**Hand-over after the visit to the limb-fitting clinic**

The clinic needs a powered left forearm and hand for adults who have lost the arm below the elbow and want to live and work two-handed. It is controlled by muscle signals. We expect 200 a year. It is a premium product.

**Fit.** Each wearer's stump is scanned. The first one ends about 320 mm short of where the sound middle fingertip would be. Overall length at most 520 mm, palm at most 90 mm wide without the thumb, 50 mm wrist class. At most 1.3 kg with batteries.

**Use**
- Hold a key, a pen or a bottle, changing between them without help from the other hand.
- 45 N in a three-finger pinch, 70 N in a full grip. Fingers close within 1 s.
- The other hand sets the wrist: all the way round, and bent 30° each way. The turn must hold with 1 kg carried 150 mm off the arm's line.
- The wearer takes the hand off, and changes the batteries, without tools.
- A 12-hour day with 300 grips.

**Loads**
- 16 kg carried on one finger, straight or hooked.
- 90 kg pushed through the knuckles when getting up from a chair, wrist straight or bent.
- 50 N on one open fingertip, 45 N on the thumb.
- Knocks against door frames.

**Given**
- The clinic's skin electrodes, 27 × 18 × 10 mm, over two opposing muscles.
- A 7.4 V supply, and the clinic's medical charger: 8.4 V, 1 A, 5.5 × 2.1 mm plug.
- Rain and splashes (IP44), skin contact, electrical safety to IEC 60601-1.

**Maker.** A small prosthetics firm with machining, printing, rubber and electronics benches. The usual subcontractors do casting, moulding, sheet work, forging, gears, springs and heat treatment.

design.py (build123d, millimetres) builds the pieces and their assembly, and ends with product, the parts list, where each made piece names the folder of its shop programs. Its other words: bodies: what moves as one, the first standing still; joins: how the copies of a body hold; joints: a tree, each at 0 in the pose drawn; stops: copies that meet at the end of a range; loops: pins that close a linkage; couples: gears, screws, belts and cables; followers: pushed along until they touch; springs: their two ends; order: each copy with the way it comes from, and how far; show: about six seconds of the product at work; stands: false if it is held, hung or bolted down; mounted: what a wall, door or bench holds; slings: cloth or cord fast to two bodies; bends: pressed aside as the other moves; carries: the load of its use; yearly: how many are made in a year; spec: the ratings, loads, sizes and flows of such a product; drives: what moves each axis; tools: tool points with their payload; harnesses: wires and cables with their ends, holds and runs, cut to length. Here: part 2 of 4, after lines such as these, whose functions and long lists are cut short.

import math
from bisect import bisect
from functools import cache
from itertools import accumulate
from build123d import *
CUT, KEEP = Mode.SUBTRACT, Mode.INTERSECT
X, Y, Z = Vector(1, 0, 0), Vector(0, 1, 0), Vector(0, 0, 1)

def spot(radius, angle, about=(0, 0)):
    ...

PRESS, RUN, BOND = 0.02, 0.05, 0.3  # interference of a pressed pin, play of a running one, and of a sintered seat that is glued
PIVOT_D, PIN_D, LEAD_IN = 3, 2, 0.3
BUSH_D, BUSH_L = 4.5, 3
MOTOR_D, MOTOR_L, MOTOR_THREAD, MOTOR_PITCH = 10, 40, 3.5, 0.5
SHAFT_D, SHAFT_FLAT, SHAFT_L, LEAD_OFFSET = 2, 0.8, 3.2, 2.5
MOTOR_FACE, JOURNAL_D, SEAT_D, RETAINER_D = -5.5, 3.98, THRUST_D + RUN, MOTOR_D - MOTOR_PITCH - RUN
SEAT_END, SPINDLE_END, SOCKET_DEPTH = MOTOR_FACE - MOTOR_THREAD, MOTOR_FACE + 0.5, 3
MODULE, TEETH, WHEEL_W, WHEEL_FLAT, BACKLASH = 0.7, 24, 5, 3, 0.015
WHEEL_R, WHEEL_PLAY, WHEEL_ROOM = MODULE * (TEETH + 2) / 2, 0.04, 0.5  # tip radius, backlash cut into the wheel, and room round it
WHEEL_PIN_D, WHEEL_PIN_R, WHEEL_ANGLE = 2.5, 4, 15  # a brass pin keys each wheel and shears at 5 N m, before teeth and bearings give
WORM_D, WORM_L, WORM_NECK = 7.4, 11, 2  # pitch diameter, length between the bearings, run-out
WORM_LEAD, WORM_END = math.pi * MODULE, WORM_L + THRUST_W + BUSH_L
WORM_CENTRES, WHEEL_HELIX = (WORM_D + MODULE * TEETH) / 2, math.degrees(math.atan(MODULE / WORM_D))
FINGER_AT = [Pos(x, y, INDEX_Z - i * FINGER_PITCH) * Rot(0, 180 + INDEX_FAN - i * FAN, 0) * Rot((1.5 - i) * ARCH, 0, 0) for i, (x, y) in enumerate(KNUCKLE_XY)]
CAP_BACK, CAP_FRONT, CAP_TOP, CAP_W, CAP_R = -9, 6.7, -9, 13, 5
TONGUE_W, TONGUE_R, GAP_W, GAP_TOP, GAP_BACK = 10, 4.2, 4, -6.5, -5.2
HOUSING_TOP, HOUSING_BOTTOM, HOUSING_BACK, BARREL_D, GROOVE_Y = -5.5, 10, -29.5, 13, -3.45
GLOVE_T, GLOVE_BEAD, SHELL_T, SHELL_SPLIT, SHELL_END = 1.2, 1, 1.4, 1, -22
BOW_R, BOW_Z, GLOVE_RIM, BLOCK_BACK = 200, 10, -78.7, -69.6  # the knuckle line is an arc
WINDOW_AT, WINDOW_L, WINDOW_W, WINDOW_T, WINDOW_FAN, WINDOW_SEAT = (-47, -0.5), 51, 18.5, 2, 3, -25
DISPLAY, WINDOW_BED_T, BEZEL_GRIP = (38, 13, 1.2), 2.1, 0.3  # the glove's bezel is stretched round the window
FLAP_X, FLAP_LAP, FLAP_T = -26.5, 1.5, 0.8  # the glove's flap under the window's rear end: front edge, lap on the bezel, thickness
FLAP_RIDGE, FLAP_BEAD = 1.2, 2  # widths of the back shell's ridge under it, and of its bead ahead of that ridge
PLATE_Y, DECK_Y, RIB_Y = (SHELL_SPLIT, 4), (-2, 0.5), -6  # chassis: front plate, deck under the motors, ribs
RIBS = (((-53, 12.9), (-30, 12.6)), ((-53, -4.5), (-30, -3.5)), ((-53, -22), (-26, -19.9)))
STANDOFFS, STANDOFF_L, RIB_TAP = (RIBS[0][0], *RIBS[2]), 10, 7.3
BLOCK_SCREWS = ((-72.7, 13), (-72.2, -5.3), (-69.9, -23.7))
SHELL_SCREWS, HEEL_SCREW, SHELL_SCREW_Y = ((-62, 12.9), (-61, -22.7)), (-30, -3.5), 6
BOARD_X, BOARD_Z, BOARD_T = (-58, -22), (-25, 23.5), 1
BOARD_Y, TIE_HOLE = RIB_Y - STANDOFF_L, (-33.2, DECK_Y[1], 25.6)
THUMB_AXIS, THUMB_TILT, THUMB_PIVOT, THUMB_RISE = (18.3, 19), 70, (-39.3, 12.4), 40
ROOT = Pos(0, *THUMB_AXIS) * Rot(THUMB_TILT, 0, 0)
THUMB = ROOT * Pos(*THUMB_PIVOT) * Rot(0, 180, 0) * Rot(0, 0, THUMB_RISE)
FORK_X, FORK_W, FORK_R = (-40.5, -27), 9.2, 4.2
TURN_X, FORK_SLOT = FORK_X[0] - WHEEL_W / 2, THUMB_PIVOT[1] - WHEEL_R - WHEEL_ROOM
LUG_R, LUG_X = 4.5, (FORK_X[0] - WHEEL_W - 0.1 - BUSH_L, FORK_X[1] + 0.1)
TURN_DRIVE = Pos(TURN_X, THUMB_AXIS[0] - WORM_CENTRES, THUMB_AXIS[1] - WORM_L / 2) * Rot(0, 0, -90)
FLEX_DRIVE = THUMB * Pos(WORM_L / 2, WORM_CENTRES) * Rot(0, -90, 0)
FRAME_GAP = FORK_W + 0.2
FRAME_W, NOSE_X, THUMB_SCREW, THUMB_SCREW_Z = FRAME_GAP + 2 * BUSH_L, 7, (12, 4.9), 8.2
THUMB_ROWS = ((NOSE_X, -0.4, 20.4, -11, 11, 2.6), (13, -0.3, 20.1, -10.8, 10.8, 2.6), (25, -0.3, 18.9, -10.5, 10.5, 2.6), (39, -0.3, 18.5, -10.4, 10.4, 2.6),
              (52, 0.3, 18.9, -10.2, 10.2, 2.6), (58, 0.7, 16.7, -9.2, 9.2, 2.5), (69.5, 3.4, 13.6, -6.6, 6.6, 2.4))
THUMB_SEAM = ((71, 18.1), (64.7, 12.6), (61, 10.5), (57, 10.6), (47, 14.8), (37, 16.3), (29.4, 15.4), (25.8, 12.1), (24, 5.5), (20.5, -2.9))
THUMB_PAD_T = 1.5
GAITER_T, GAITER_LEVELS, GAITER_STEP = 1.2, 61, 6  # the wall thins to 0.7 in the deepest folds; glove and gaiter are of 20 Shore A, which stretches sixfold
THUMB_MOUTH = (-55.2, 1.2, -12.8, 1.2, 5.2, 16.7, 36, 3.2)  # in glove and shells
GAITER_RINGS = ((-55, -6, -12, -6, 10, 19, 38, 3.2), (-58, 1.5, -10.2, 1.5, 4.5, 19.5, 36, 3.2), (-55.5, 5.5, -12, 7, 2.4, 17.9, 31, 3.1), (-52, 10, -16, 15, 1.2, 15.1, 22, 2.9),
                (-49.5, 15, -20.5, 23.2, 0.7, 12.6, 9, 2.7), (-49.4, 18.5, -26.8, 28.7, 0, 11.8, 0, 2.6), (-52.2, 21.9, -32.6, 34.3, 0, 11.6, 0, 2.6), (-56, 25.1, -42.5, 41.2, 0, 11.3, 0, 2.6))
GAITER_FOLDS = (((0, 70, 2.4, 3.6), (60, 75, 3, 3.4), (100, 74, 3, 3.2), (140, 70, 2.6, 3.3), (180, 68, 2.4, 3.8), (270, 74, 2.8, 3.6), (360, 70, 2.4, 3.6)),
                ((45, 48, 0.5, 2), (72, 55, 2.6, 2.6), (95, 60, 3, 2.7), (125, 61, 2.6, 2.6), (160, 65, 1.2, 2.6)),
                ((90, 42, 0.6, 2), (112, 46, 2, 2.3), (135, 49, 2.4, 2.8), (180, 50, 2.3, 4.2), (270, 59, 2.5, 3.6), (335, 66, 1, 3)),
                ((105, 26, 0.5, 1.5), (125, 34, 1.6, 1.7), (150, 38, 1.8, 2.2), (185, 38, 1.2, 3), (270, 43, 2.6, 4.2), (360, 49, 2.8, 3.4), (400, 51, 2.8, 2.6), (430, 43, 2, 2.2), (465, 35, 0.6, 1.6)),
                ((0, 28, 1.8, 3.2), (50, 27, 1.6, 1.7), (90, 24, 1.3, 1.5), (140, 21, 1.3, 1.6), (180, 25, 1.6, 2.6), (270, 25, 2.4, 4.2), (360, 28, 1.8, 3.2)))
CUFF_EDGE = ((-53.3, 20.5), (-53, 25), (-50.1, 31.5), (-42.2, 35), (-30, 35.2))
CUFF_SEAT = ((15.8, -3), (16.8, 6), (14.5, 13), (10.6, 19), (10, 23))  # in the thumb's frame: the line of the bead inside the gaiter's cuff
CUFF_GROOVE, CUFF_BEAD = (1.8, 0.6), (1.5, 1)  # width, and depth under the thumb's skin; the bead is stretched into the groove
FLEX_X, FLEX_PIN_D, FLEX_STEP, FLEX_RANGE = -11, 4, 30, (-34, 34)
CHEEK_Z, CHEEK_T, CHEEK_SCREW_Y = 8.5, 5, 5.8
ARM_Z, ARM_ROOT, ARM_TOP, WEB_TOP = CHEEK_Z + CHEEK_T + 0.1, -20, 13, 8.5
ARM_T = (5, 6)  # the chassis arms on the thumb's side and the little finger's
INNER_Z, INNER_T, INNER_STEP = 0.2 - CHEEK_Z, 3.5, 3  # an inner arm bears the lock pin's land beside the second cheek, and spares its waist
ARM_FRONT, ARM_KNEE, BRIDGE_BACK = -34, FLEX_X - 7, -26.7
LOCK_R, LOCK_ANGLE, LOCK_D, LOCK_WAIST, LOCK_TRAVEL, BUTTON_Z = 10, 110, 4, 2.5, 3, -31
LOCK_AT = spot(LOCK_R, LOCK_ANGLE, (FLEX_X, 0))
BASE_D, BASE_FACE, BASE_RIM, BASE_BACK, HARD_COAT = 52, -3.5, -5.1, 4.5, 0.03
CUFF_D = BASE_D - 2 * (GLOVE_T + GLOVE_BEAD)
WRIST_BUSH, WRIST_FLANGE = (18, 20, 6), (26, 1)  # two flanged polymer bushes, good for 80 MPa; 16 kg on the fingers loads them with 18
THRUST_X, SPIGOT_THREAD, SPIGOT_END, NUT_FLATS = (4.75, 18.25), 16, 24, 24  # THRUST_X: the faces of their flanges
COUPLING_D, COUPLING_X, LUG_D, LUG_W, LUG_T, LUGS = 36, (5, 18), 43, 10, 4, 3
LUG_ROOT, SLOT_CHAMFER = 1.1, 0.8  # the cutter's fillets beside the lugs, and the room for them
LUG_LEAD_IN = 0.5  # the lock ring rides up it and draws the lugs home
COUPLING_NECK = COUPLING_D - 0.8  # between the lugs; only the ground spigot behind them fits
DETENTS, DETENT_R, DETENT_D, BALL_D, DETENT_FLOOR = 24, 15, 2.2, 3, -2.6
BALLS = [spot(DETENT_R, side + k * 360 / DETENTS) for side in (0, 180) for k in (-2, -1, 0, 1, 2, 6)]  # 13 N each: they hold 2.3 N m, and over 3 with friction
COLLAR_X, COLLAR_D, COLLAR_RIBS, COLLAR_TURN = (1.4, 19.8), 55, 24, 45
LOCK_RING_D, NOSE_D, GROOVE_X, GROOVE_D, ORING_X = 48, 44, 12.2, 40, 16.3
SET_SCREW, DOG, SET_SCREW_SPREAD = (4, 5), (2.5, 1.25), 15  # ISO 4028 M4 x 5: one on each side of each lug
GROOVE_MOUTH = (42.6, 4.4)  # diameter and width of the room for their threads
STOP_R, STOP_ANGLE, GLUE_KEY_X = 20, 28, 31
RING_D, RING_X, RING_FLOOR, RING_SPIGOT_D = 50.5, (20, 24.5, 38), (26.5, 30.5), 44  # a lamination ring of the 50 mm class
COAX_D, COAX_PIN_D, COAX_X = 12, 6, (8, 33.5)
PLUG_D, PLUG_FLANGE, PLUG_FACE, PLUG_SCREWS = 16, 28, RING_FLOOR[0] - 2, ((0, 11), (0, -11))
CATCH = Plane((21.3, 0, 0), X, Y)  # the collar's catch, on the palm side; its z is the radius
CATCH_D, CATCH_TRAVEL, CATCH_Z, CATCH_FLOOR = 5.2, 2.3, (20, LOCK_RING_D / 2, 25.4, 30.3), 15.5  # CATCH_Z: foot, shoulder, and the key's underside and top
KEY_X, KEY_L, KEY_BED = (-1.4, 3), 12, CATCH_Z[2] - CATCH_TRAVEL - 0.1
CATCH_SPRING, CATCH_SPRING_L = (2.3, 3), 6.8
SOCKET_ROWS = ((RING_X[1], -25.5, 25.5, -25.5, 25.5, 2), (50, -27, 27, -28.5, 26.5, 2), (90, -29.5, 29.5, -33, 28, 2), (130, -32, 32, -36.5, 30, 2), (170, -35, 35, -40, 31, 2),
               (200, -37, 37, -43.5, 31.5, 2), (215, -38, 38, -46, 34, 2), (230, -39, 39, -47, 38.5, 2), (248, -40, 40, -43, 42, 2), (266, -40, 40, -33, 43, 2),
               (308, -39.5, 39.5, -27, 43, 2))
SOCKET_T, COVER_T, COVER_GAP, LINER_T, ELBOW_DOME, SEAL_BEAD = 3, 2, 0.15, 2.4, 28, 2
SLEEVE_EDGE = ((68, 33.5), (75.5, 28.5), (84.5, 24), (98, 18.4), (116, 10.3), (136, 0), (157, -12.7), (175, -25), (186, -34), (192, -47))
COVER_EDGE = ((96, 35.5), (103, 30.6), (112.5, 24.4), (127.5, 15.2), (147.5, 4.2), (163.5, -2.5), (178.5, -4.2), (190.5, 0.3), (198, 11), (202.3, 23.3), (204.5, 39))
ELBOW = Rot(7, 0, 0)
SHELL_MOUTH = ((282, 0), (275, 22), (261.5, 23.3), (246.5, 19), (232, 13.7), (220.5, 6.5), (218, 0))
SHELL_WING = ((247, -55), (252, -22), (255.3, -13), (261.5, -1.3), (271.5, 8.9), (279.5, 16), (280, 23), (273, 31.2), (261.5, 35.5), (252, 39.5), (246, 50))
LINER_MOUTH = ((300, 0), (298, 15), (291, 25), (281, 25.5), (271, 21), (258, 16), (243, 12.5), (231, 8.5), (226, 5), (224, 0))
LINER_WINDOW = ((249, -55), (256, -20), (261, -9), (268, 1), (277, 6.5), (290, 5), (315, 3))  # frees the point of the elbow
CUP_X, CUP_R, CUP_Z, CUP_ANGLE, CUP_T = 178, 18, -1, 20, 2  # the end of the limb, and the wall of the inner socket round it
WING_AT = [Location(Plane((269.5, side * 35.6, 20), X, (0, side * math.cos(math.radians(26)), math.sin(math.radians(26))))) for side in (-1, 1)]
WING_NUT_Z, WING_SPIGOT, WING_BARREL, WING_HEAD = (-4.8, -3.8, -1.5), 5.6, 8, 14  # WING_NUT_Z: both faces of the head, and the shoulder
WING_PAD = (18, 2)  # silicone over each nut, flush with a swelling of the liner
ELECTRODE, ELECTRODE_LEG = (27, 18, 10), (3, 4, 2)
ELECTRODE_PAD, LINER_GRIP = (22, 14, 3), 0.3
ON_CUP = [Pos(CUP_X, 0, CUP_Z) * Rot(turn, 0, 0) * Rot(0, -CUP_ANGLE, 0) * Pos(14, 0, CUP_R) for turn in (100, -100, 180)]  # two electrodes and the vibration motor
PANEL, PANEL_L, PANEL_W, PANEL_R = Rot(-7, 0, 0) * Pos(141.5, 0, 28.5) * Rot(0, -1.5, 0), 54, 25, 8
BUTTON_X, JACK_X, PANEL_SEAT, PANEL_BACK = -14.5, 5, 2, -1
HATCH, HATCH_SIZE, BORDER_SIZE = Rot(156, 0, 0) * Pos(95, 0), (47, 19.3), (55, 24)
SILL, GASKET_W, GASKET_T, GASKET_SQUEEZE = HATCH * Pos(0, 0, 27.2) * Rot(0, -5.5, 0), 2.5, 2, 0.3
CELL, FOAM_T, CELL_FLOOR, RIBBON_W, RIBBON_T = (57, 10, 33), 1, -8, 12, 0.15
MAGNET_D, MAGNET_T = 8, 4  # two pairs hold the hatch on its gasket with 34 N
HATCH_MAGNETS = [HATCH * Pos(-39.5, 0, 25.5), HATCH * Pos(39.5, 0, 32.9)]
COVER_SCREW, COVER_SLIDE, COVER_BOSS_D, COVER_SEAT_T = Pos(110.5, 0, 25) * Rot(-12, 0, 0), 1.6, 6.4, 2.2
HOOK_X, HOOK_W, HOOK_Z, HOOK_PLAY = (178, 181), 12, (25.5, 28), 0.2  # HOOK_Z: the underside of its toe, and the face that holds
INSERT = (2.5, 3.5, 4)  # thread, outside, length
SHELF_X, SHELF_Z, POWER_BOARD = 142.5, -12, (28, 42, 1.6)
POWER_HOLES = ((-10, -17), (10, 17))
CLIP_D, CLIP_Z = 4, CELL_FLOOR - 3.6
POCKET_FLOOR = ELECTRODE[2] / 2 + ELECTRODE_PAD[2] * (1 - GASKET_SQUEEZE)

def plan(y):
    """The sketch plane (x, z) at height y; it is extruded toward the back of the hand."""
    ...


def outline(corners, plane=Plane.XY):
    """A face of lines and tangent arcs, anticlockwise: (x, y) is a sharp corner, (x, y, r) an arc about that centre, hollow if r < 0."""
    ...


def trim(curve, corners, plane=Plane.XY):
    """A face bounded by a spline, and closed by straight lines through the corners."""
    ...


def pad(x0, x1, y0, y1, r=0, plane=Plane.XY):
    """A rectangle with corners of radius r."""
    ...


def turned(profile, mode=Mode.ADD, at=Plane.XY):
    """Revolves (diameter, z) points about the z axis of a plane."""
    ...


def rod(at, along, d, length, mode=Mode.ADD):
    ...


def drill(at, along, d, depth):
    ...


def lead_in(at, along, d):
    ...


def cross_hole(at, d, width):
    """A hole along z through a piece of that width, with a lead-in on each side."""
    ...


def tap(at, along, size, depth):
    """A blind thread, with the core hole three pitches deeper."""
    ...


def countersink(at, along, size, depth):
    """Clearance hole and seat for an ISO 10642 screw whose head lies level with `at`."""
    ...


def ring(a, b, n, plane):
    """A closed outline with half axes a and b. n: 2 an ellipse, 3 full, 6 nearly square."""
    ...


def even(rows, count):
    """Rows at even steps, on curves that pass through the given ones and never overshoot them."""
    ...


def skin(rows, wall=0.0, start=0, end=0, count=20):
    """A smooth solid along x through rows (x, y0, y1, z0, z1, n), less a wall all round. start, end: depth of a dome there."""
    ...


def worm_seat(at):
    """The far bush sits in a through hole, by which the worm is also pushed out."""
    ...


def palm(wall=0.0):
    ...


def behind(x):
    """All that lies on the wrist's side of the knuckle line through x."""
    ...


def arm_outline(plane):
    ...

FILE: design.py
def inner_arm():
    """A bridge ahead of the cheek ties it to the little finger's arm. It clears the palm shell's boss, and is stepped clear of flexion pin and wires."""
    face, r, boss = INNER_Z + INNER_T, 2.1, 3.8
    (x, z), corner = HEEL_SCREW, BRIDGE_BACK + r
    foot = [(ARM_FRONT, -ARM_Z - 1), (ARM_ROOT, -ARM_Z - 1), (ARM_ROOT, -ARM_Z), (corner, r - ARM_Z, -r), (corner, INNER_Z - r, -r), (BASE_FACE, INNER_Z), (BASE_FACE, face),
            (x, face), (x, z - boss), (ARM_FRONT, z - boss)]
    with BuildPart() as arm:
        extrude(outline(foot, plan(DECK_Y[0])), DECK_Y[0] - ARM_TOP)
        extrude(arm_outline(Plane.XY), -ARM_Z - 1, mode=KEEP)
        extrude(pad(ARM_KNEE, BASE_FACE, -ARM_TOP, INNER_STEP), -ARM_Z, mode=CUT)
        extrude(pad(ARM_FRONT, corner, WEB_TOP, ARM_TOP), -ARM_Z, mode=CUT)
        drill((x, DECK_Y[1], z), Y, 2 * boss, ARM_TOP)
    return arm.part


def make_chassis():
    y, z = THUMB_AXIS
    mouth, left, right, web = TURN_DRIVE.position.Z + SEAT_END, TURN_X - BARREL_D / 2, TURN_X + BARREL_D / 2, ARM_Z + ARM_T[0]
    end, inner, third_arm = TURN_DRIVE.position.Z + WORM_END, INNER_Z + INNER_T, inner_arm()
    with BuildPart() as chassis:
        extrude(pad(-80, -52, -27, 17, 2, plan(PLATE_Y[0])), PLATE_Y[0] - PLATE_Y[1])
        add(behind(GLOVE_RIM + 2.2), mode=KEEP)
        extrude(pad(-55.5, -52, -27, 17, 0, plan(DECK_Y[0])), DECK_Y[0] - PLATE_Y[1])
        blend = [(ARM_ROOT, web), (LUG_X[1] + BUSH_L + 2.1, web + 2.1, -2.1), (LUG_X[1] + BUSH_L, z + LUG_R)]
        extrude(outline([(LUG_X[1], ARM_Z + 1), *blend], plan(DECK_Y[1])), DECK_Y[1] - ARM_TOP)
        deck = [(-55.5, -27), (-38, -27), (-23.5, -22.5), (-21.4, -ARM_Z - ARM_T[1] - 2.1, -2.1), (ARM_ROOT, -ARM_Z - ARM_T[1]), (ARM_ROOT, -ARM_Z), (BRIDGE_BACK, -ARM_Z),
                (BRIDGE_BACK, INNER_Z), (ARM_ROOT, inner), (-25.2, inner + 2.1, -2.1), (-25.2, ARM_Z - 2.1, -2.1), (ARM_ROOT, ARM_Z), *blend, (right, end), (left, end), (left, 21), (-55.5, 17)]
        extrude(outline(deck, plan(DECK_Y[0])), DECK_Y[0] - DECK_Y[1])
        for a, b in RIBS:
            extrude(outline([(*a, 2), (*b, 2)], plan(DECK_Y[0])), DECK_Y[0] - RIB_Y)
        for side, thick in zip((1, -1), ARM_T):
            extrude(arm_outline(Plane.XY.offset(side * ARM_Z)), side * thick)
        add(third_arm)
        # Thumb bracket: the worm's housing, and two lugs for the fork.
        extrude(pad(left, right, mouth, end, 0, plan(DECK_Y[1])), DECK_Y[1] - ARM_TOP)
        extrude(outline([(right, mouth), (right + 2.1, ARM_Z - 2.1, -2.1), (LUG_X[1], ARM_Z), (LUG_X[1], z + LUG_R), (LUG_X[1] - 2.1, web + 2.1, -2.1), (right + 2.1, web + 2.1, -2.1),
                         (right, end), (TURN_X, z)], plan(DECK_Y[1])), DECK_Y[1] - WEB_TOP)
        extrude(outline([(-52, 0), (-49.9, mouth - 2.1, -2.1), (left, mouth), (left, 21), (-55.5, 17)], plan(DECK_Y[1])), DECK_Y[1] - PLATE_Y[1])
        extrude(pad(LUG_X[0] + BUSH_L, TURN_X + 10, z - WHEEL_R - WHEEL_ROOM, z + WHEEL_R + WHEEL_ROOM, 2.1, plan(WEB_TOP)), -8, mode=CUT)
        for x in LUG_X:
            extrude(outline([(0, z - LUG_R), (y, z, LUG_R), (0, z + LUG_R)], Plane.YZ.offset(x)), BUSH_L)
        drill((left, y, z), X, BUSH_D - PRESS, LUG_X[1] + BUSH_L + 2 - left)
        lead_in((LUG_X[0], y, z), X, BUSH_D - PRESS)
        lead_in((LUG_X[1] + BUSH_L, y, z), -X, BUSH_D - PRESS)
        worm_seat(TURN_DRIVE)
        drill((FLEX_X, 0, -30), Z, FLEX_PIN_D - PRESS, 60)
        for side, thick in zip((1, -1), ARM_T):
            lead_in((FLEX_X, 0, side * (ARM_Z + thick)), Z * -side, FLEX_PIN_D - PRESS)
        drill((*LOCK_AT, -30), Z, LOCK_D, 60)
        for sx, sz in BLOCK_SCREWS:
            countersink((sx, PLATE_Y[1], sz), -Y, 2.5, 4)
        for sx, sz in SHELL_SCREWS:
            drill((sx, PLATE_Y[1], sz), -Y, 2.4, 4)
        drill(TIE_HOLE, -Y, 2.9, 3)
        for sx, sz in (*STANDOFFS, HEEL_SCREW):
            tap((sx, RIB_Y, sz), Y, 2, RIB_TAP)
    return chassis.part


def window_outline(y, more=0.0):
    run = (WINDOW_L - WINDOW_W) / 2
    return outline([(*spot(side * run, WINDOW_FAN, WINDOW_AT), WINDOW_W / 2 + more) for side in (-1, 1)], plan(y))


WINDOW = Location(plan(WINDOW_SEAT)) * Pos(*WINDOW_AT) * Rot(0, 0, WINDOW_FAN)


def glove_flap():
    """Its bead lies in a slot of the back shell, where the window traps it; it takes the glove's pull when the wrist flexes."""
    rear = pad(FLAP_X, 0, -WINDOW_W, WINDOW_W, 0, plan(WINDOW_SEAT)) - window_outline(WINDOW_SEAT, -FLAP_RIDGE - FLAP_BEAD)
    neck, bead = ((rear & window_outline(WINDOW_SEAT, more)).face() for more in (FLAP_LAP, -FLAP_RIDGE))
    return Solid.extrude(neck, Y * FLAP_T) + Solid.extrude(bead, Y * WINDOW_BED_T)


@cache
def gaiter_plane(row):
    """The plane of a ring; its y runs from the back forward."""
    x0, y0, x1, y1, z, _, lean, _ = row
    return Plane(ROOT * Pos((x0 + x1) / 2, (y0 + y1) / 2, z) * Rot(0, 0, math.degrees(math.atan2(y1 - y0, x1 - x0))) * Rot(-90 - lean, 0, 90))


def thumb_opening():
    front, _, back, _, _, half, _, n = THUMB_MOUTH
    mouth = Face(ring(half, (back - front) / 2, n, gaiter_plane(THUMB_MOUTH)))
    return Solid.extrude(Pos(mouth.normal_at() * -5) * mouth, mouth.normal_at() * 30)


def shell_wall():
    with BuildPart() as wall:
        add(palm(GLOVE_T))
        extrude(pad(-81, SHELL_END, -60, 60), 60, both=True, mode=KEEP)
        add(palm(GLOVE_T + SHELL_T), mode=CUT)
        add(thumb_opening(), mode=CUT)
    return wall.part


def make_back_shell():
    wall, room = shell_wall(), palm(GLOVE_T + SHELL_T / 2)
    length, width, thick = DISPLAY
    with BuildPart() as shell:
        add(wall)
        add(Solid.extrude(window_outline(WINDOW_SEAT + 2), Y * 4) - room)
        add(behind(BLOCK_BACK + 0.2), mode=KEEP)
        extrude(pad(-90, 0, -60, 60, 0, plan(SHELL_SPLIT)), -40, mode=CUT)
        extrude(window_outline(WINDOW_SEAT), -WINDOW_BED_T)
        extrude(WINDOW * pad(-length / 2 - 0.2, length / 2 + 0.2, -width / 2 - 0.2, width / 2 + 0.2), -thick - 0.1, mode=CUT)
        extrude(WINDOW * pad(6, length / 2, -3, 3, 1), -4, mode=CUT)  # the display's lead
        add(glove_flap(), mode=CUT)
        for x, z in SHELL_SCREWS:
            add(Solid.make_cylinder(2.1, 30, Plane((x, PLATE_Y[0], z), z_dir=-Y)) & room)
            drill((x, PLATE_Y[0], z), -Y, 1.7, 10)
    return shell.part


def make_palm_shell():
    wall, room = shell_wall(), palm(GLOVE_T + SHELL_T / 2)
    with BuildPart() as shell:
        add(wall)
        add(room - behind(GLOVE_RIM + 1.6))
        extrude(pad(-56, 0, 0, 14, 0, Plane.XY.offset(22)), 20, mode=CUT)  # open toward the split, to pass the thumb
        add(behind(GLOVE_RIM + 0.2), mode=KEEP)
        extrude(pad(-90, 0, -60, 60, 0, plan(SHELL_SPLIT)), 40, mode=CUT)
        for at in FINGER_AT:  # tongues close the block's beds over the housings
            bed = Solid.extrude(at * pad(HOUSING_BACK, CAP_BACK, 0.1 - TONGUE_W / 2, TONGUE_W / 2 - 0.1, 0, plan(HOUSING_BOTTOM + 0.1)), Plane(at).y_dir * 3)
            add((bed & behind(GLOVE_RIM + 0.2)) - behind(GLOVE_RIM + 1.6))
        for (x, z), foot in (*((at, PLATE_Y[1]) for at in SHELL_SCREWS), (HEEL_SCREW, DECK_Y[1])):
            add(Solid.make_cylinder(3.5, 30, Plane((x, foot, z), z_dir=Y)) & room)
            drill((x, foot, z), Y, 2.4, 30)
            drill((x, SHELL_SCREW_Y, z), Y, 4.8, 30)
    return shell.part


def button_blister(wall):
    with BuildPart() as blister:
        rod((*LOCK_AT, -15), -Z, 10.4 - 2 * wall, -15 - BUTTON_Z + 1.5 - wall)
        fillet(blister.edges().sort_by(Axis.Z)[0], 1.8 - wall)
    return blister.part


def glove_outside():
    blister = button_blister(0)
    with BuildPart() as outside:
        add(palm())
        loft([window_outline(WINDOW_SEAT + 4, 5), window_outline(WINDOW_SEAT - 1.3, 0.8)])  # bezel
        add(blister)  # over the wrist lock's button
        for opening in glove_openings():
            add(opening, mode=CUT)
        add(glove_flap())
    return outside.part


def glove_openings():
    """Knuckle end, wrist end, window and thumb. On the palm side a lip hooks over the shell's front, so the glove needs no glue there and rolls back for service once the window is lifted."""
    front = Solid.make_box(30, 80, 110, Plane((-90, -40, -55))) - behind(GLOVE_RIM)
    lip = behind(GLOVE_RIM - GLOVE_T) & Solid.make_box(30, 30, 110, Plane((-90, SHELL_SPLIT + 0.3, -55)))
    back = Solid.make_box(10, 80, 110, Plane((BASE_FACE, -40, -55)))
    return [front - lip, back, Solid.extrude(window_outline(WINDOW_SEAT + 6, -BEZEL_GRIP), Y * -12), thumb_opening()]


def glove_inside():
    blister = button_blister(GLOVE_T)
    with BuildPart() as inside:
        add(palm(GLOVE_T))
        add(blister)
        add(behind(GLOVE_RIM), mode=KEEP)
        add(glove_flap(), mode=CUT)
        turned([(CUFF_D, BASE_FACE - GLOVE_BEAD), (BASE_D + 4, BASE_FACE - GLOVE_BEAD), (BASE_D + 4, 5), (CUFF_D, 5)], CUT, Plane.YZ)  # the cuff's bead
    return inside.part


def make_glove():
    outside, inside = glove_outside(), glove_inside()
    with BuildPart() as glove:
        add(outside)
        add(inside, mode=CUT)
    return glove.part


def make_window():
    with BuildPart() as window:
        with BuildSketch():
            SlotOverall(WINDOW_L, WINDOW_W)
        extrude(amount=WINDOW_T)
        fillet(window.edges().group_by(Axis.Z)[-1], 0.6)
    return window.part


def make_palm_board():
    """x and y of the board are x and z of the arm."""
    with BuildPart() as board:
        extrude(pad(*BOARD_X, *BOARD_Z, 2), BOARD_T)
        with Locations(*STANDOFFS):
            Hole(1.1)
    return board.part


# ---------------------------------------------------------------- Thumb
def make_thumb_fork():
    (x0, x1), (x, y), pin = FORK_X, THUMB_PIVOT, spot(WHEEL_PIN_R, WHEEL_ANGLE, THUMB_PIVOT)
    heel = -WHEEL_PIN_R - WHEEL_PIN_D / 2 - 1
    side = [(x0, heel), (x0 + 4, heel), (x1, -3.5), (x1, 2.6), (*pin, WHEEL_PIN_D / 2 + 1.2), (x, y, FORK_R), (x0 - 2.5, 5, -2.5)]
    with BuildPart() as fork:
        extrude(outline(side), FORK_W / 2, both=True)
        extrude(pad(x - FORK_R - 1, x1, FORK_SLOT, y + 6), WHEEL_W / 2 + 0.03, both=True, mode=CUT)
        drill((x0, 0), X, PIVOT_D - PRESS, x1 - x0)
        lead_in((x0, 0), X, PIVOT_D - PRESS)
        drill((x0, -WHEEL_PIN_R), X, WHEEL_PIN_D, 3)
        cross_hole(THUMB_PIVOT, PIVOT_D - PRESS, FORK_W)
        drill((*pin, -FORK_W / 2), Z, WHEEL_PIN_D, FORK_W)
    return fork.part


def nose_outline(play=0.0):
    """The thumb frame's spigot, over which the shell slides."""
    return outline([(4.6, 3.5, 3 + play), (4.6, -3.5, 3 + play), (WORM_CENTRES, 0, BARREL_D / 2 + play)], Plane.YZ.offset(NOSE_X))


def frame_pockets():
    """Floors of the room for the fork, of that for the wheel's front corner, and of that for its rim."""
    return [pad(x0, x1, -width / 2, width / 2, 2.1, plan(y)) for x0, x1, width, y in ((-16, 7.2, FRAME_GAP, 6.5), (0, 10.4, WHEEL_W + 1.2, 6.5), (-7.2, 7.2, FRAME_GAP, 10))]


def make_thumb_frame():
    back, front, half = WORM_L / 2 - WORM_END, WORM_L / 2 - SEAT_END, FRAME_W / 2
    with BuildPart() as frame:
        extrude(outline([(-5, half), (-5, -half), (WORM_CENTRES, 6.5 - half, 6.5), (WORM_CENTRES, half - 6.5, 6.5)], Plane.YZ.offset(back)), NOSE_X - back)
        extrude(outline([(back, 6.5), (-7, 4.3, -2.2), (0, 0, 4.5), (NOSE_X, 0.5), (NOSE_X, 20), (back + 4, 20), (back, 16)]), half, both=True, mode=KEEP)
        extrude(nose_outline(), front - NOSE_X)
        for floor in frame_pockets():
            extrude(floor, 16, mode=CUT)
        worm_seat(THUMB.inverse() * FLEX_DRIVE)
        cross_hole((0, 0), BUSH_D - PRESS, FRAME_W)
        drill((*THUMB_SCREW, -half), Z, 2, FRAME_W)
    return frame.part


def thumb(wall=0.0):
    return skin(THUMB_ROWS, wall, end=5, count=32)


def thumb_pad_zone():
    return Solid.extrude(trim(THUMB_SEAM, [(80, -6)], Plane.XY.offset(-15)), Z * 30)


def thumb_core():
    """What the pad lies on; it is flat under the ribs."""
    return thumb(THUMB_PAD_T) - Solid.make_box(30, 10, 30, Plane((52, -3.7, -15)))


def cuff_band(width, depth):
    """A slice across the thumb at the gaiter's bead, down to that depth under the skin."""
    ahead = trim(CUFF_SEAT, [(30, 23), (30, -3)], Plane.XY.offset(-15))
    return Solid.extrude((Pos(-width / 2, 0) * ahead - Pos(width / 2, 0) * ahead).face(), Z * 30) - thumb(depth)

def make_thumb_shell():
    motor_end = WORM_L / 2 - MOTOR_FACE + MOTOR_L
    with BuildPart() as shell:
        add(thumb())
        add(thumb_pad_zone() - thumb_core(), mode=CUT)
        add(cuff_band(*CUFF_GROOVE), mode=CUT)
        extrude(nose_outline(0.1), WORM_L / 2 - SEAT_END - NOSE_X + 0.2, mode=CUT)
        extrude(frame_pockets()[1], 10, mode=CUT)
        drill((NOSE_X, WORM_CENTRES), X, MOTOR_D + 0.4, motor_end + 0.5 - NOSE_X)
        drill((motor_end, WORM_CENTRES), X, 2 * LEAD_OFFSET + 2.4, 5)  # room for the lead, however the motor is turned
        extrude(outline([(NOSE_X - 1, -9.7), (11, -9.7), (15, -8.5), (15, 0), (NOSE_X - 1, 0)], plan(WORM_CENTRES + 1)), 2, mode=CUT)  # clamps the motor's lead
        extrude(outline([(14, -8.7), (23, -8), (23, 0), (14, 0)], plan(WORM_CENTRES + 1.3)), 5.3, mode=CUT)  # the lead's way, which sinks beside the pad's seat
        extrude(outline([(20, -8.2), (25, -7.6), (motor_end + 2, -2.6, 5), (motor_end + 2, 0, 5), (20, 0)], plan(WORM_CENTRES)), 4, mode=CUT)
        for side in (1, -1):
            countersink((*THUMB_SCREW, side * THUMB_SCREW_Z), Z * -side, 2, 3)
    return shell.part


def thumb_pad_relief():
    """The grooves between the ribs, and the long shallow field behind them, with a rib along each flank."""
    side = Plane.XY.offset(-12)
    grooves = [Solid.extrude(outline([(x - 2.2, y - 4.5, 0.55), (x, y, 0.55)], side), Z * 24) for x, y in ((55.5, 2.5), (58.5, 3.4), (61.5, 4.4), (64.5, 5.2))]
    field = pad(25, 48.5, -5, 4.4, 2.5, side) - outline([(x, 2.4, 0.5) for x in (28, 45.5)], side)
    return [*grooves, Solid.extrude(field.face(), Z * 24) - thumb(0.5)]


def thumb_pad_outside():
    with BuildPart() as rubber:
        add(thumb())
        add(thumb_pad_zone(), mode=KEEP)
        for relief in thumb_pad_relief():
            add(relief, mode=CUT)
    return rubber.part


def make_thumb_pad():
    outside = thumb_pad_outside()
    with BuildPart() as rubber:
        add(outside)
        add(thumb_core(), mode=CUT)
    return rubber.part


def gaiter_point(row, turn):
    c, s, n = math.cos(math.radians(turn)), math.sin(math.radians(turn)), row[7]
    return gaiter_plane(tuple(row)).from_local_coords(Vector(-row[5] * s, math.dist(row[:2], row[2:4]) / 2 * c) / (abs(c) ** n + abs(s) ** n) ** (1 / n))


def swollen(net, rise, reach):
    """A net of rings, each point moved outward by rise(i, j). reach: over how many rings the way outward is taken."""
    def normal(i, j):
        return (net[min(i + reach, len(net) - 1)][j] - net[max(i - reach, 0)][j]).cross(net[i][j - 1] - net[i][(j + 1) % len(net[i])]).normalized()
    return [[p + normal(i, j) * rise(i, j) for j, p in enumerate(row)] for i, row in enumerate(net)]


@cache
def gaiter_net():
    """Points of the outside: a smooth boot on which the folds stand as round rolls, blended in their creases."""
    rows, fine = even(GAITER_RINGS, GAITER_LEVELS), even(GAITER_RINGS, 1001)
    boot = [[gaiter_point(row, turn) for turn in range(0, 360, GAITER_STEP)] for row in rows]
    rolls = [(tuple(gaiter_point(fine[round(10 * level)], turn)), height, half) for fold in GAITER_FOLDS for turn, level, height, half in even(fold, 150)]
    rise = [[max(height * max(1 - (math.dist(p, at) / half) ** 2, 0) ** 0.7 for at, height, half in rolls) for p in map(tuple, row)] for row in boot]
    rise = [[(row[j - 1] + 2 * h + row[(j + 1) % len(row)]) / 4 for j, h in enumerate(row)] for row in rise]
    return swollen(boot, lambda i, j: (rise[max(i - 1, 0)][j] + 2 * rise[i][j] + rise[min(i + 1, len(rise) - 1)][j]) / 4, reach=12)


@cache
def bellows(wall=0.0):
    """The gaiter's outside or, with a wall, its room."""
    net = swollen(gaiter_net(), lambda i, j: -wall, reach=6)
    for k, side in ((0, -1), (-1, 1)):
        end = gaiter_plane(GAITER_RINGS[k]).offset(side * wall / 4)
        net[k] = [p.project_to_plane(end) for p in net[k]]
    half = 180 // GAITER_STEP

    def hoop(p):
        return Wire([Edge.make_spline((2 * p)[k:k + half + 1], [((2 * p)[j + 1] - p[j - 1]) / 2 for j in (k, k + half)], parameters=list(range(half + 1)), scale=False) for k in (0, half)])
    return Solid.make_loft([hoop(points) for points in net])


def gaiter_outside():
    """Its foot lies on the glove, where it is bonded; its cuff is stretched over the thumb, and bonded with its bead in the shell's groove."""
    beyond = Solid.extrude(trim(CUFF_EDGE, [(-33, 50), (-65, 50), (-65, 21)], Plane.XY.offset(-20)), Z * 40)
    return bellows() - ROOT * beyond - palm()


def gaiter_inside():
    return bellows(GAITER_T) - THUMB * cuff_band(*CUFF_BEAD)


def make_gaiter():
    with BuildPart() as gaiter:
        add(gaiter_outside())
        add(gaiter_inside(), mode=CUT)
    return gaiter.part


# ---------------------------------------------------------------- Wrist
NOTCHES = [spot(LOCK_R, LOCK_ANGLE + k * FLEX_STEP, (FLEX_X, 0)) for k in (-1, 0, 1)]


def make_wrist_cheek():
    with BuildPart() as cheek:
        extrude(outline([(BASE_FACE, -9.5), (BASE_FACE, 12), *((*at, 3.8) for at in NOTCHES), (FLEX_X - 1, -7.5, 2)]), CHEEK_T)
        drill((FLEX_X, 0), Z, FLEX_PIN_D + RUN, CHEEK_T)
        with BuildSketch():
            SlotArc(Edge.make_three_point_arc(*NOTCHES), LOCK_WAIST + 0.2)
            with Locations(*NOTCHES):
                Circle(LOCK_D / 2)
        extrude(amount=CHEEK_T, mode=CUT)
        for y in (CHEEK_SCREW_Y, -CHEEK_SCREW_Y):
            tap((BASE_FACE, y, CHEEK_T / 2), -X, 3, 4.5)
        drill((BASE_FACE, 0, CHEEK_T / 2), -X, PIN_D + 0.02, 3.5)  # for the dowel
    return cheek.part


def lock_pin_steps():
    """Button, spring seat and stop, then lands and waists in turn: (diameter, z at which it ends)."""
    land, outside = LOCK_D - RUN, ARM_Z + ARM_T[0]
    middle, free = CHEEK_Z + CHEEK_T / 2, CHEEK_T / 2 + LOCK_TRAVEL + 0.3
    return [(7, BUTTON_Z + 1.5), (5, -ARM_Z - ARM_T[1] - LOCK_TRAVEL), (land, -middle - free), (LOCK_WAIST, -middle), (land, middle - free), (LOCK_WAIST, middle),
            (land, outside), (2.3, outside + 0.65), (land, outside + 1.7)]


def make_lock_pin():
    with BuildPart() as pin:
        start = BUTTON_Z
        for d, end in lock_pin_steps():
            rod((0, 0, start), Z, d, end - start)
            start = end
        chamfer([pin.edges().sort_by(Axis.Z)[k] for k in (0, -1)], 0.3)
    return pin.part


CHEEK_DOWELS = (CHEEK_Z + CHEEK_T / 2, -CHEEK_Z - CHEEK_T / 2)
CHEEK_SCREWS = [(y, z) for z in CHEEK_DOWELS for y in (CHEEK_SCREW_Y, -CHEEK_SCREW_Y)]
CHEEK_SCREW_X, CHEEK_COUNTERBORE = 1, 6.4


def make_wrist_base():
    """The ring nut is tightened on the journal's shoulder, so it can't pinch the bushes; the detents' springs take up their end play."""
    rim, journal, shoulder, relief = BASE_D - 2 * GLOVE_T, WRIST_BUSH[0] - RUN - HARD_COAT, THRUST_X[1], SPIGOT_THREAD - 1.4
    with BuildPart() as base:
        turned([(11, BASE_FACE), (CUFF_D - 2, BASE_FACE), (CUFF_D - 2, BASE_RIM), (rim - 0.4, BASE_RIM), (rim, BASE_RIM + 0.2), (rim, BASE_FACE - GLOVE_BEAD),
                (CUFF_D, BASE_FACE - GLOVE_BEAD), (CUFF_D, BASE_FACE), (BASE_D - 0.6, BASE_FACE), (BASE_D, BASE_FACE + 0.3),
                (BASE_D, -0.8), (BASE_D - 1, -0.3), (46, -0.3), (46, COLLAR_X[0] - 0.5), (COUPLING_D - 0.4, COLLAR_X[0] - 0.5), (COUPLING_D - 0.4, BASE_BACK), (journal, BASE_BACK),
                (journal, shoulder - 0.2), (journal - 0.4, shoulder), (relief, shoulder), (relief, shoulder + 1.5), (SPIGOT_THREAD, shoulder + 1.5), (SPIGOT_THREAD, SPIGOT_END - 0.6),
                (SPIGOT_THREAD - 1.2, SPIGOT_END), (COAX_D + 0.05, SPIGOT_END), (COAX_D + 0.05, COAX_X[0]), (9, COAX_X[0]), (9, BASE_FACE + 1)], at=Plane.YZ)
        for y, z in CHEEK_SCREWS:
            drill((BASE_FACE, y, z), X, 3.4, 9)
            drill((CHEEK_SCREW_X, y, z), X, CHEEK_COUNTERBORE, 4)
        for z in CHEEK_DOWELS:
            drill((BASE_FACE, 0, z), X, PIN_D - PRESS, 3.5)
        for at in BALLS:
            drill((DETENT_FLOOR, *at), X, BALL_D + 0.1, 8)
    return base.part


def lug_star():
    with BuildSketch(Plane.YZ.offset(COUPLING_X[0])) as star:
        Circle(COUPLING_NECK / 2)
        with PolarLocations(COUPLING_D / 2, LUGS):
            Rectangle(LUG_W, LUG_W)
        Circle(LUG_D / 2, mode=KEEP)
        fillet([v for v in star.vertices() if math.hypot(v.X, v.Y) < COUPLING_D / 2], LUG_ROOT)
    return star.sketch.face()


def make_coupling():
    """The hand's half of the quick disconnect: housing of the bushes, ring of detents and bayonet lugs."""
    (front, back), seat, recess = COUPLING_X, WRIST_BUSH[1] - 2 * PRESS, WRIST_FLANGE[0] + 0.6
    near, far = THRUST_X[0] + WRIST_FLANGE[1], THRUST_X[1] - WRIST_FLANGE[1]
    star = lug_star()
    with BuildPart() as coupling:
        extrude(star, LUG_T, X)
        turned([(0, front), (COUPLING_NECK, front), (COUPLING_NECK, front + LUG_T + 1.2), (COUPLING_D - RUN, front + LUG_T + 1.2), (COUPLING_D - RUN, back - 1), (COUPLING_D - 2, back), (0, back)], at=Plane.YZ)
        chamfer(coupling.faces().sort_by(Axis.X)[0].outer_wire().edges(), LUG_LEAD_IN)
        turned([(0, front), (recess, front), (recess, near), (seat + 1, near), (seat, near + 0.5), (seat, far - 0.5), (seat + 1, far), (recess, far), (recess, back), (0, back)], CUT, Plane.YZ)
        with Locations(Plane.YZ.offset(front)):
            with PolarLocations(DETENT_R, DETENTS):
                Cone(DETENT_D / 2, 0, DETENT_D / 2, align=(Align.CENTER, Align.CENTER, Align.MIN), mode=CUT)
    return coupling.part


def make_ring_nut():
    face = THRUST_X[1]
    with BuildPart() as nut:
        with BuildSketch(Plane.YZ.offset(face + 0.8)):
            RegularPolygon(NUT_FLATS / 2, 6, major_radius=False)
        extrude(amount=SPIGOT_END - face - 0.8)
        rod((face, 0), X, NUT_FLATS - 0.4, 1)
        drill((face, 0), X, SPIGOT_THREAD, 6)
    return nut.part


# The tips of the lock ring's screws; the first two lie on the palm side.
GROOVE_SCREWS = [Pos(GROOVE_X, 0) * Rot(k * 360 / LUGS + side * SET_SCREW_SPREAD - 90, 0, 0) * Pos(0, 0, GROOVE_D / 2 + 0.2) for k in range(LUGS) for side in (1, -1)]


def lug_gaps():
    pin = math.degrees(math.asin((PIN_D / 2 + 0.02) / STOP_R))
    wedge = outline([(0, 0), spot(30, STOP_ANGLE - pin), spot(30, STOP_ANGLE + COLLAR_TURN + pin)])
    gap = (wedge & Face(Wire.make_circle(LUG_D / 2 + 0.4))).face()
    return [Rot(k * 360 / LUGS, 0, 0) * (Plane.YZ.offset(COLLAR_X[0]) * gap) for k in range(LUGS)]


def make_lock_ring():
    """Its flange closes over the coupling's lugs; the ends of one gap meet the stop pin, and the catch springs into the notch in its rear edge."""
    front, back = COLLAR_X
    with BuildPart() as lock:
        turned([(COUPLING_D + 0.4, front), (LOCK_RING_D - 0.6, front), (LOCK_RING_D, front + 0.3), (LOCK_RING_D, back), (NOSE_D + 1, back), (NOSE_D, back - 1), (NOSE_D, COUPLING_X[0] - RUN),
                (COUPLING_D + 0.4, COUPLING_X[0] - RUN)], at=Plane.YZ)
        extrude(lug_gaps(), COUPLING_X[0] - front, X, mode=CUT)
        for at in GROOVE_SCREWS:
            drill(at.position, Plane(at).z_dir, *SET_SCREW)
        drill(CATCH.origin, CATCH.z_dir, CATCH_D + 0.2, LOCK_RING_D)
    return lock.part


def key_outline(z):
    r = (KEY_X[1] - KEY_X[0]) / 2
    return outline([(KEY_X[0] + r, side * (KEY_L / 2 - r), r) for side in (-1, 1)], Plane.XY.offset(z))


def make_collar_catch():
    """Its key stands proud even when pressed, so the hand that grips the collar sinks the land under the lock ring, which then keeps it down. The collar's rim keeps it from falling out."""
    foot, shoulder, key, top = CATCH_Z
    with BuildPart() as catch:
        rod((0, 0, foot), Z, CATCH_D - RUN, key - foot)
        extrude(pad(-CATCH_D, KEY_X[0], -CATCH_D, CATCH_D, 0, Plane.XY.offset(shoulder)), key - shoulder, mode=CUT)
        extrude(key_outline(key), top - key)
        fillet(catch.edges().group_by(Axis.Z)[-1], 1)
        drill((0, 0, CATCH_FLOOR), Z, CATCH_SPRING[1] + 0.2, CATCH_SPRING_L)
    return catch.part


def make_collar():
    """Ribs along the arm, waisted in the middle. It slides off once the lock ring's two screws on the palm side are out."""
    front, back = COLLAR_X
    middle, half = (front + back) / 2, SET_SCREW[0] / 2 + 0.1
    with BuildPart() as collar:
        rod((front, 0), X, COLLAR_D, back - front)
        fillet(collar.edges().filter_by(GeomType.CIRCLE), 1.2)
        for at in GROOVE_SCREWS[:2]:
            extrude(at * pad(-half, half, -half, half, 1.5), 10, mode=CUT)
        turned([(COLLAR_D - 2, middle - 2), (COLLAR_D + 1, middle - 4.5), (COLLAR_D + 1, middle + 4.5), (COLLAR_D - 2, middle + 2)], CUT, Plane.YZ)
        with BuildSketch(Plane.YZ.offset(front)):
            with PolarLocations(COLLAR_D / 2, COLLAR_RIBS, 180 / COLLAR_RIBS):
                Trapezoid(4.6, 1.7, 45, rotation=90, align=(Align.CENTER, Align.MIN))
        extrude(amount=back - front, mode=CUT)
        drill((front, 0), X, LOCK_RING_D + 0.2, back - front)
        for at in GROOVE_SCREWS[2:]:  # keyways for the other four
            extrude(at * pad(-half, 10, -half, half), SET_SCREW[1] + 0.1, mode=CUT)
    return collar.part


def lug_slots():
    """They flare toward the bore, to pass the fillets at the lugs' roots."""
    half = LUG_W / 2 + RUN
    flare = math.sqrt((COUPLING_D / 2) ** 2 - half ** 2) + SLOT_CHAMFER
    slot = [(flare - 5, -half - 4), (flare, -half), (30, -half), (30, half), (flare, half), (flare - 5, half + 4)]
    return [Rot(k * 360 / LUGS, 0, 0) * outline(slot, Plane.YZ.offset(COUPLING_X[0])) for k in range(LUGS)]


def key_bed():
    """The flat on the wrist ring's flange over which the catch's key sinks."""
    return pad(KEY_X[0] - 1, KEY_X[1] + 1, -KEY_L - 1, KEY_L + 1, 0, CATCH.offset(KEY_BED))


def make_wrist_ring():
    """The socket's half of the quick disconnect. Only this ring is bonded in; plug, seal, catch and lock ring come off it toward the hand."""
    (shoulder, flange, back), front, nose = RING_X, COUPLING_X[0], NOSE_D - 2 * RUN
    groove = lambda outside, d, x, w: [(outside, x - w / 2), (d, x - w / 2), (d, x + w / 2), (outside, x + w / 2)]
    with BuildPart() as socket:
        turned([(COUPLING_D + 0.6, front), (nose - 0.6, front), (nose, front + 0.3), *groove(nose, GROOVE_MOUTH[0], GROOVE_X, GROOVE_MOUTH[1]), *groove(nose, 41.5, ORING_X, 2), (nose, shoulder),
                (RING_D - 0.6, shoulder), (RING_D, shoulder + 0.3), (RING_D, flange), (RING_SPIGOT_D, flange), *groove(RING_SPIGOT_D, RING_SPIGOT_D - 1, GLUE_KEY_X, 2), (RING_SPIGOT_D, back - 0.6),
                (RING_SPIGOT_D - 1.2, back), (RING_SPIGOT_D - 4, back), (RING_SPIGOT_D - 4, RING_FLOOR[1]), (PLUG_D + 0.1, RING_FLOOR[1]), (PLUG_D + 0.1, RING_FLOOR[0]),
                (PLUG_FLANGE + 1, RING_FLOOR[0]), (PLUG_FLANGE + 1, COUPLING_X[1] + 0.15), (COUPLING_D, COUPLING_X[1] + 0.15), (COUPLING_D, front + 0.3)], at=Plane.YZ)
        turned(groove(nose, GROOVE_D, GROOVE_X, DOG[0] + 0.1), CUT, Plane.YZ)
        for at in PLUG_SCREWS:
            drill((RING_FLOOR[0], *at), X, 2, RING_FLOOR[1] - RING_FLOOR[0])
        extrude(key_bed(), 3, mode=CUT)
        extrude(lug_slots(), LUG_T, mode=CUT)
        drill(CATCH.offset(CATCH_Z[0] - CATCH_TRAVEL).origin, CATCH.z_dir, CATCH_D, 10)
        drill(CATCH.offset(CATCH_FLOOR).origin, CATCH.z_dir, CATCH_SPRING[1] + 0.2, 10)
        drill((front, *spot(STOP_R, STOP_ANGLE)), X, PIN_D - PRESS, 3.5)
    return socket.part


# ---------------------------------------------------------------- Socket
def forearm(wall=0.0):
    return skin(SOCKET_ROWS, wall, end=ELBOW_DOME, count=40)


def elbow_cuts(mouth, wing):
    """What is trimmed off for the elbow: a mouth from above, and the wings' outline from the side."""
    loop = Edge.make_spline([Vector(x, y, 15) for x, y in (*mouth, *((x, -y) for x, y in mouth[-2:0:-1]))], periodic=True)
    side = trim(wing, [(320, wing[-1][1]), (320, wing[0][1])], plan(60))
    return ELBOW * (Solid.extrude(Face(Wire([loop])), Z * 45) + Solid.extrude(side, Y * -120))


def cover_skin():
    return forearm(-COVER_T) - Solid.make_box(1, 80, 80, Plane((RING_X[1] - 0.8, -40, -40))) - forearm(-COVER_GAP)


def oval(size, more=0.0):
    return Solid.extrude(HATCH * Face(Wire([Edge.make_ellipse(size[0] + more, size[1] + more)])), Plane(HATCH).z_dir * 50)


def cell_well(more, plane):
    """The opening for the cells and their foam."""
    length, width = CELL[0] / 2 + FOAM_T + more, CELL[1] + FOAM_T + more
    return pad(-length, length, -width, width, more if more > 1 else 0, plane)


def cover_well(more=0.0, z=0.0):
    """The shell's seat for the top cover's boss."""
    r = COVER_BOSS_D / 2 + 0.3 + more
    return COVER_SCREW * pad(-r - COVER_SLIDE, r, -r, r + 1, r - 0.1, Plane.XY.offset(z))


def cup(wall=0.0):
    """The round end of the limb, widening toward the elbow."""
    r = CUP_R - wall
    touch = spot(r, 90 + CUP_ANGLE)
    far = spot(170, CUP_ANGLE, touch)
    half = Face(Wire([Edge.make_three_point_arc((-r, 0), spot(r, 150), touch), *Wire.make_polygon([touch, far, (far[0], 0), (-r, 0)], close=False).edges()]))
    return Pos(CUP_X, 0, CUP_Z) * Rot(-50, 0, 0) * Solid.revolve(half, 360, Axis.X)


def electrode_outline(more=0.0, z=0.0):
    length, width = ELECTRODE[0] / 2 + more, ELECTRODE[1] / 2 + more
    return pad(-length, length, -width, width, 3 + more, Plane.XY.offset(z))


def electrode_legs(more=0.0, z=0.0):
    reach, half = ELECTRODE[0] / 2 + ELECTRODE_LEG[0] + more, ELECTRODE_LEG[1] / 2 + more
    return pad(-reach, reach, -half, half, 0, Plane.XY.offset(z))


def service_opening(more=0.0):
    """Under the top cover; the power board drops straight through it"""
    corners = [(123, 4.8, 6.6), (123, -4.8, 6.6), (131, -18.5, 3), (158, -18.5, 3), (163, 0, 5), (158, 18.5, 3), (131, 18.5, 3)]
    return Solid.extrude(outline([(x, y, r + more) for x, y, r in corners], Plane.XY.offset(12)), Z * 28)


def make_socket_shell():
    room, length, thick, screw = forearm(SOCKET_T / 2), CELL[0], CELL[1] + FOAM_T, Plane(COVER_SCREW)
    entry, ledge, half = HOOK_X[0] - COVER_SLIDE - HOOK_PLAY, HOOK_X[1] + HOOK_PLAY, HOOK_W / 2 + HOOK_PLAY
    with BuildPart() as inside:
        rod((RING_X[1] + 0.5, 0), X, 60, RING_X[2] - RING_X[1] - 0.5)
        extrude(HATCH * pad(-length / 2 - 2.2, length / 2 - 4, -thick - 1.6, thick + 1.6, 0, Plane.XY.offset(CELL_FLOOR - 1.6)), 50)  # cradle of the cells
        extrude(pad(SHELF_X - 14, SHELF_X + 14, -40, 40, 0, Plane.XY.offset(SHELF_Z - 6)), -2)  # shelf of the power board
        extrude(cell_well(GASKET_W + 1.8, Plane(SILL).offset(-1.6)), 10)  # sill of the hatch
        extrude(cover_well(1.3, -COVER_SEAT_T), 8, Z)
        rod(screw.origin, -screw.z_dir, 8, 16)  # guides the cover's screw
        extrude(pad(entry - 1.5, ledge + COVER_SLIDE + 1.5, -half - 1.5, half + 1.5, 0, Plane.XY.offset(15)), 18)  # closes the hook's pocket
        add(cup(-CUP_T))  # the inner socket, which carries the limb
        for at in ON_CUP[:2]:
            extrude(at * electrode_outline(1.8, -3), POCKET_FLOOR + 4.5)
        add(cup(-RUN), mode=CUT)
        add(room, mode=KEEP)
        extrude(HATCH * pad(18, 22, -CLIP_D / 2 - 1.2, CLIP_D / 2 + 1.2, 0, Plane.XY.offset(CELL_FLOOR - 1)), -CLIP_D - 0.8)  # clip for the wrist's lead
        drill((HATCH * Pos(18, 0, CLIP_Z)).position, X, CLIP_D, 4)
        extrude(HATCH * pad(17, 23, -CLIP_D / 3, CLIP_D / 3, 0, Plane.XY.offset(CLIP_Z)), -CLIP_D, mode=CUT)
    with BuildPart() as shell:
        add(forearm())
        add(forearm(SOCKET_T), mode=CUT)
        add(inside.part)
        add(elbow_cuts(SHELL_MOUTH, SHELL_WING), mode=CUT)
        drill((RING_X[1], 0), X, RING_SPIGOT_D + BOND, RING_X[2] - RING_X[1])
        for at in map(Plane, HATCH_MAGNETS):
            rod(at.offset(2).origin, -at.z_dir, MAGNET_D + 5.2, MAGNET_T + 3.1)
            drill(at.origin, at.z_dir, MAGNET_D + 2.8, 6)
            drill(at.origin, -at.z_dir, MAGNET_D + BOND, MAGNET_T)
        extrude(cover_well(), 8, Z, mode=CUT)
        drill(screw.origin, -screw.z_dir, 2.9, COVER_SEAT_T)
        drill(screw.origin, -screw.z_dir, 5.1, 0.75)  # for its O-ring
        drill(screw.offset(-COVER_SEAT_T).origin, -screw.z_dir, 5.8, 16)
        for end, top in ((ledge, 34), (ledge + COVER_SLIDE, HOOK_Z[1] + RUN)):
            extrude(pad(entry, end, HOOK_Z[0] - 0.4, top, 0, Plane.XZ), half, both=True, mode=CUT)
        extrude(cell_well(0, Plane(HATCH).offset(CELL_FLOOR)), 50, mode=CUT)
        extrude(cell_well(GASKET_W + 0.2, Plane(SILL)), 10, mode=CUT)
        add(service_opening() - cup(-CUP_T - 0.1), mode=CUT)
        add(service_opening(SEAL_BEAD) - forearm(1), mode=CUT)
        for at in ON_CUP[:2]:  # pocket of an electrode, slots in which its legs float, and the way of its lead
            extrude(at * electrode_outline(0.3, POCKET_FLOOR), -12, mode=CUT)
            extrude(at * electrode_legs(0.3, ELECTRODE_LEG[2] + 1), -5, mode=CUT)
            extrude(at * pad(-ELECTRODE[0] / 2 - 4, 0, -3, 3, 0, Plane.XY.offset(CUP_T + 0.2)), 3.8, mode=CUT)
        extrude(ON_CUP[2] * outline([(-3, 0, 6.5), (7, 0, 6.5)], Plane.XY.offset(-2)), 6, mode=CUT)  # window for the vibration motor
        for x, y in POWER_HOLES:
            rod((SHELF_X + x, y, SHELF_Z), -Z, 5.5, 7)
            drill((SHELF_X + x, y, SHELF_Z), -Z, 1.7, 8)
        for at in map(Plane, WING_AT):
            drill(at.origin, at.z_dir, 8.4, 4)
            drill(at.origin, -at.z_dir, WING_SPIGOT + 0.2, 6)
            drill(at.offset(WING_NUT_Z[2]).origin, -at.z_dir, WING_BARREL + BOND, 3)
    return shell.part


def make_sleeve():
    with BuildPart() as sleeve:
        add(cover_skin())
        extrude(trim(SLEEVE_EDGE, [(0, -50), (0, 40)], Plane.XZ), 60, both=True, mode=KEEP)
        add(oval(BORDER_SIZE), mode=CUT)
    return sleeve.part


def panel_outline(more=0.0, z=0.0):
    return pad(-PANEL_L / 2 - more, PANEL_L / 2 + more, -PANEL_W / 2 - more, PANEL_W / 2 + more, PANEL_R + more, Plane.XY.offset(z))


def make_top_cover():
    (front, back), (sole, face), screw = HOOK_X, HOOK_Z, Plane(COVER_SCREW)
    toe = back + COVER_SLIDE
    with BuildPart() as cover:
        add(cover_skin())
        extrude(trim(COVER_EDGE, [(150, 60)], Plane.XZ), 60, both=True, mode=KEEP)
        extrude(outline([(front, sole), (toe, sole), (toe, face - 0.5), (toe - 0.5, face), (back, face), (back, 32), (front, 32)], Plane.XZ), HOOK_W / 2, both=True)
        rod(screw.origin, screw.z_dir, COVER_BOSS_D, 5)
        drill(screw.origin, screw.z_dir, INSERT[1], INSERT[2] + 0.6)
        extrude(PANEL * panel_outline(BOND / 2, -5), 15, mode=CUT)
    return cover.part


def make_cover_seal():
    """A strip of silicone sponge in the rebate round the opening; the cover squeezes it by a third"""
    with BuildPart() as seal:
        add(service_opening(SEAL_BEAD) - service_opening())
        add(forearm(-0.6), mode=KEEP)
        add(forearm(1), mode=CUT)
    return seal.part


def make_hatch():
    land = Plane(SILL).offset(GASKET_T * (1 - GASKET_SQUEEZE))
    rim = Solid.extrude((cell_well(GASKET_W - 0.1, land) - cell_well(0.3, land)).face(), land.z_dir * 10) & forearm(-COVER_T / 2)
    with BuildPart() as hatch:
        add(forearm(-COVER_T - 1) - forearm(-COVER_GAP))  # it stands proud of its frame
        add(oval(HATCH_SIZE), mode=KEEP)
        add(rim)  # presses the gasket
        for at in map(Plane, HATCH_MAGNETS):
            rod(at.origin, at.z_dir, MAGNET_D + 2.2, MAGNET_T + 0.6)
            drill(at.origin, at.z_dir, MAGNET_D + BOND, MAGNET_T)
    return hatch.part


def make_hatch_frame():
    """Locates the hatch. It goes on after the sleeve, which could not slide over it."""
    with BuildPart() as frame:
        add(cover_skin())
        add(oval(BORDER_SIZE, -BOND), mode=KEEP)
        add(oval(HATCH_SIZE, 2 * COVER_GAP), mode=CUT)
        extrude(HATCH * pad(0, HATCH_SIZE[0] + 2.5, -4, 4, 1.5), 50, mode=CUT)  # notch for a fingernail
    return frame.part


def make_hatch_gasket():
    """Closed-cell foam."""
    with BuildPart() as gasket:
        extrude(cell_well(GASKET_W, Plane.XY), GASKET_T)
        extrude(cell_well(0.3, Plane.XY), GASKET_T, mode=CUT)
    return gasket.part


def make_power_panel():
    with BuildPart() as panel:
        extrude(panel_outline(0, -4), 12)
        add(PANEL.inverse() * forearm(-COVER_T - 0.6), mode=KEEP)
        add(Solid.extrude(panel_outline(-1.5, -4), Z * 12) - PANEL.inverse() * forearm(-COVER_T - 0.2), mode=CUT)  # the face lies within a raised rim
        add(PANEL.inverse() * forearm(-COVER_GAP), mode=CUT)
        for x, thread, rim in ((BUTTON_X, 12, 15), (JACK_X, 8, 11)):
            rod((x, 0, PANEL_BACK), Z, rim + 2.6, PANEL_SEAT - PANEL_BACK + 0.6)
            turned([(0, 0), (rim, 0), (rim + 7, 5), (0, 5)], CUT, Plane((x, 0, PANEL_SEAT)))  # dished
            drill((x, 0, PANEL_SEAT), -Z, thread + 0.3, 6)
    return panel.part


def limb():
    """The liner's core. It is hollowed at each wing, where the liner swells to bury the nut and its pad"""
    (head, neck, _), (d, thick) = WING_NUT_Z, WING_PAD
    swelling = outline([(0, head - thick), (d / 2 + 1, head - thick + 30, 30), (31, 0), (0, 0)], Plane.XZ)
    recess = [(0, head - thick - 3), (d, head - thick - 3), (d, head), (WING_HEAD, head), (WING_HEAD, neck - LINER_GRIP), (0, neck - LINER_GRIP)]
    with BuildPart() as core:
        add(forearm(SOCKET_T + LINER_T) & cup(LINER_T))
        for at in map(Plane, WING_AT):
            revolve(at * swelling, Axis(at.origin, at.z_dir), mode=CUT)
            turned(recess, at=at)
    return core.part


def liner_outside():
    with BuildPart() as liner:
        add(forearm(SOCKET_T + 0.05))
        add(cup(), mode=KEEP)
        add(forearm(0.3) & Pos(0.4, 0) * elbow_cuts(SHELL_MOUTH, SHELL_WING))  # the brim rolls over the shell's edge
        add(elbow_cuts(LINER_MOUTH, LINER_WINDOW), mode=CUT)
        for at in ON_CUP[:2]:
            extrude(at * electrode_outline(-LINER_GRIP), 8, both=True, mode=CUT)  # stretched, it seals round the electrode
        rod((ON_CUP[2] * Pos(0, 0, 0.5)).position, -Plane(ON_CUP[2]).z_dir, 12, 2.5)
        for at in map(Plane, WING_AT):
            drill(at.origin, -at.z_dir, WING_BARREL, 5)
    return liner.part


def make_liner():
    outside = liner_outside()
    with BuildPart() as liner:
        add(outside)
        add(limb(), mode=CUT)
    return liner.part

def make_power_board():
    length, width, thick = POWER_BOARD
    with BuildPart() as board:
        extrude(pad(-length / 2, length / 2, -width / 2, width / 2, 2), thick)
        with Locations(*POWER_HOLES):
            Hole(1.1)
    return board.part


def make_cell_pad():
    """Peelable foam tape that holds the cells on the cradle's floor; its notch passes the top cover's screw."""
    x = COVER_SCREW.position.X - HATCH.position.X
    with BuildPart() as foam:
        extrude(pad(-CELL[0] / 2, CELL[0] / 2, -CELL[1], CELL[1], 1), FOAM_T)
        extrude(pad(x - 3.5, x + 3.5, 3.5, 2 * CELL[1], 2), FOAM_T, mode=CUT)
    return foam.part


def make_side_pad():
    """Foam that lets the cells swell."""
    return make_slab(CELL[0], CELL[2], FOAM_T, 1)


def make_end_pad():
    return make_slab(CELL[2], 2 * CELL[1], FOAM_T, 1)


def make_electrode_pad():
    """Foam that presses the electrode on the skin with about 9 N."""
    return make_slab(*ELECTRODE_PAD, 2)
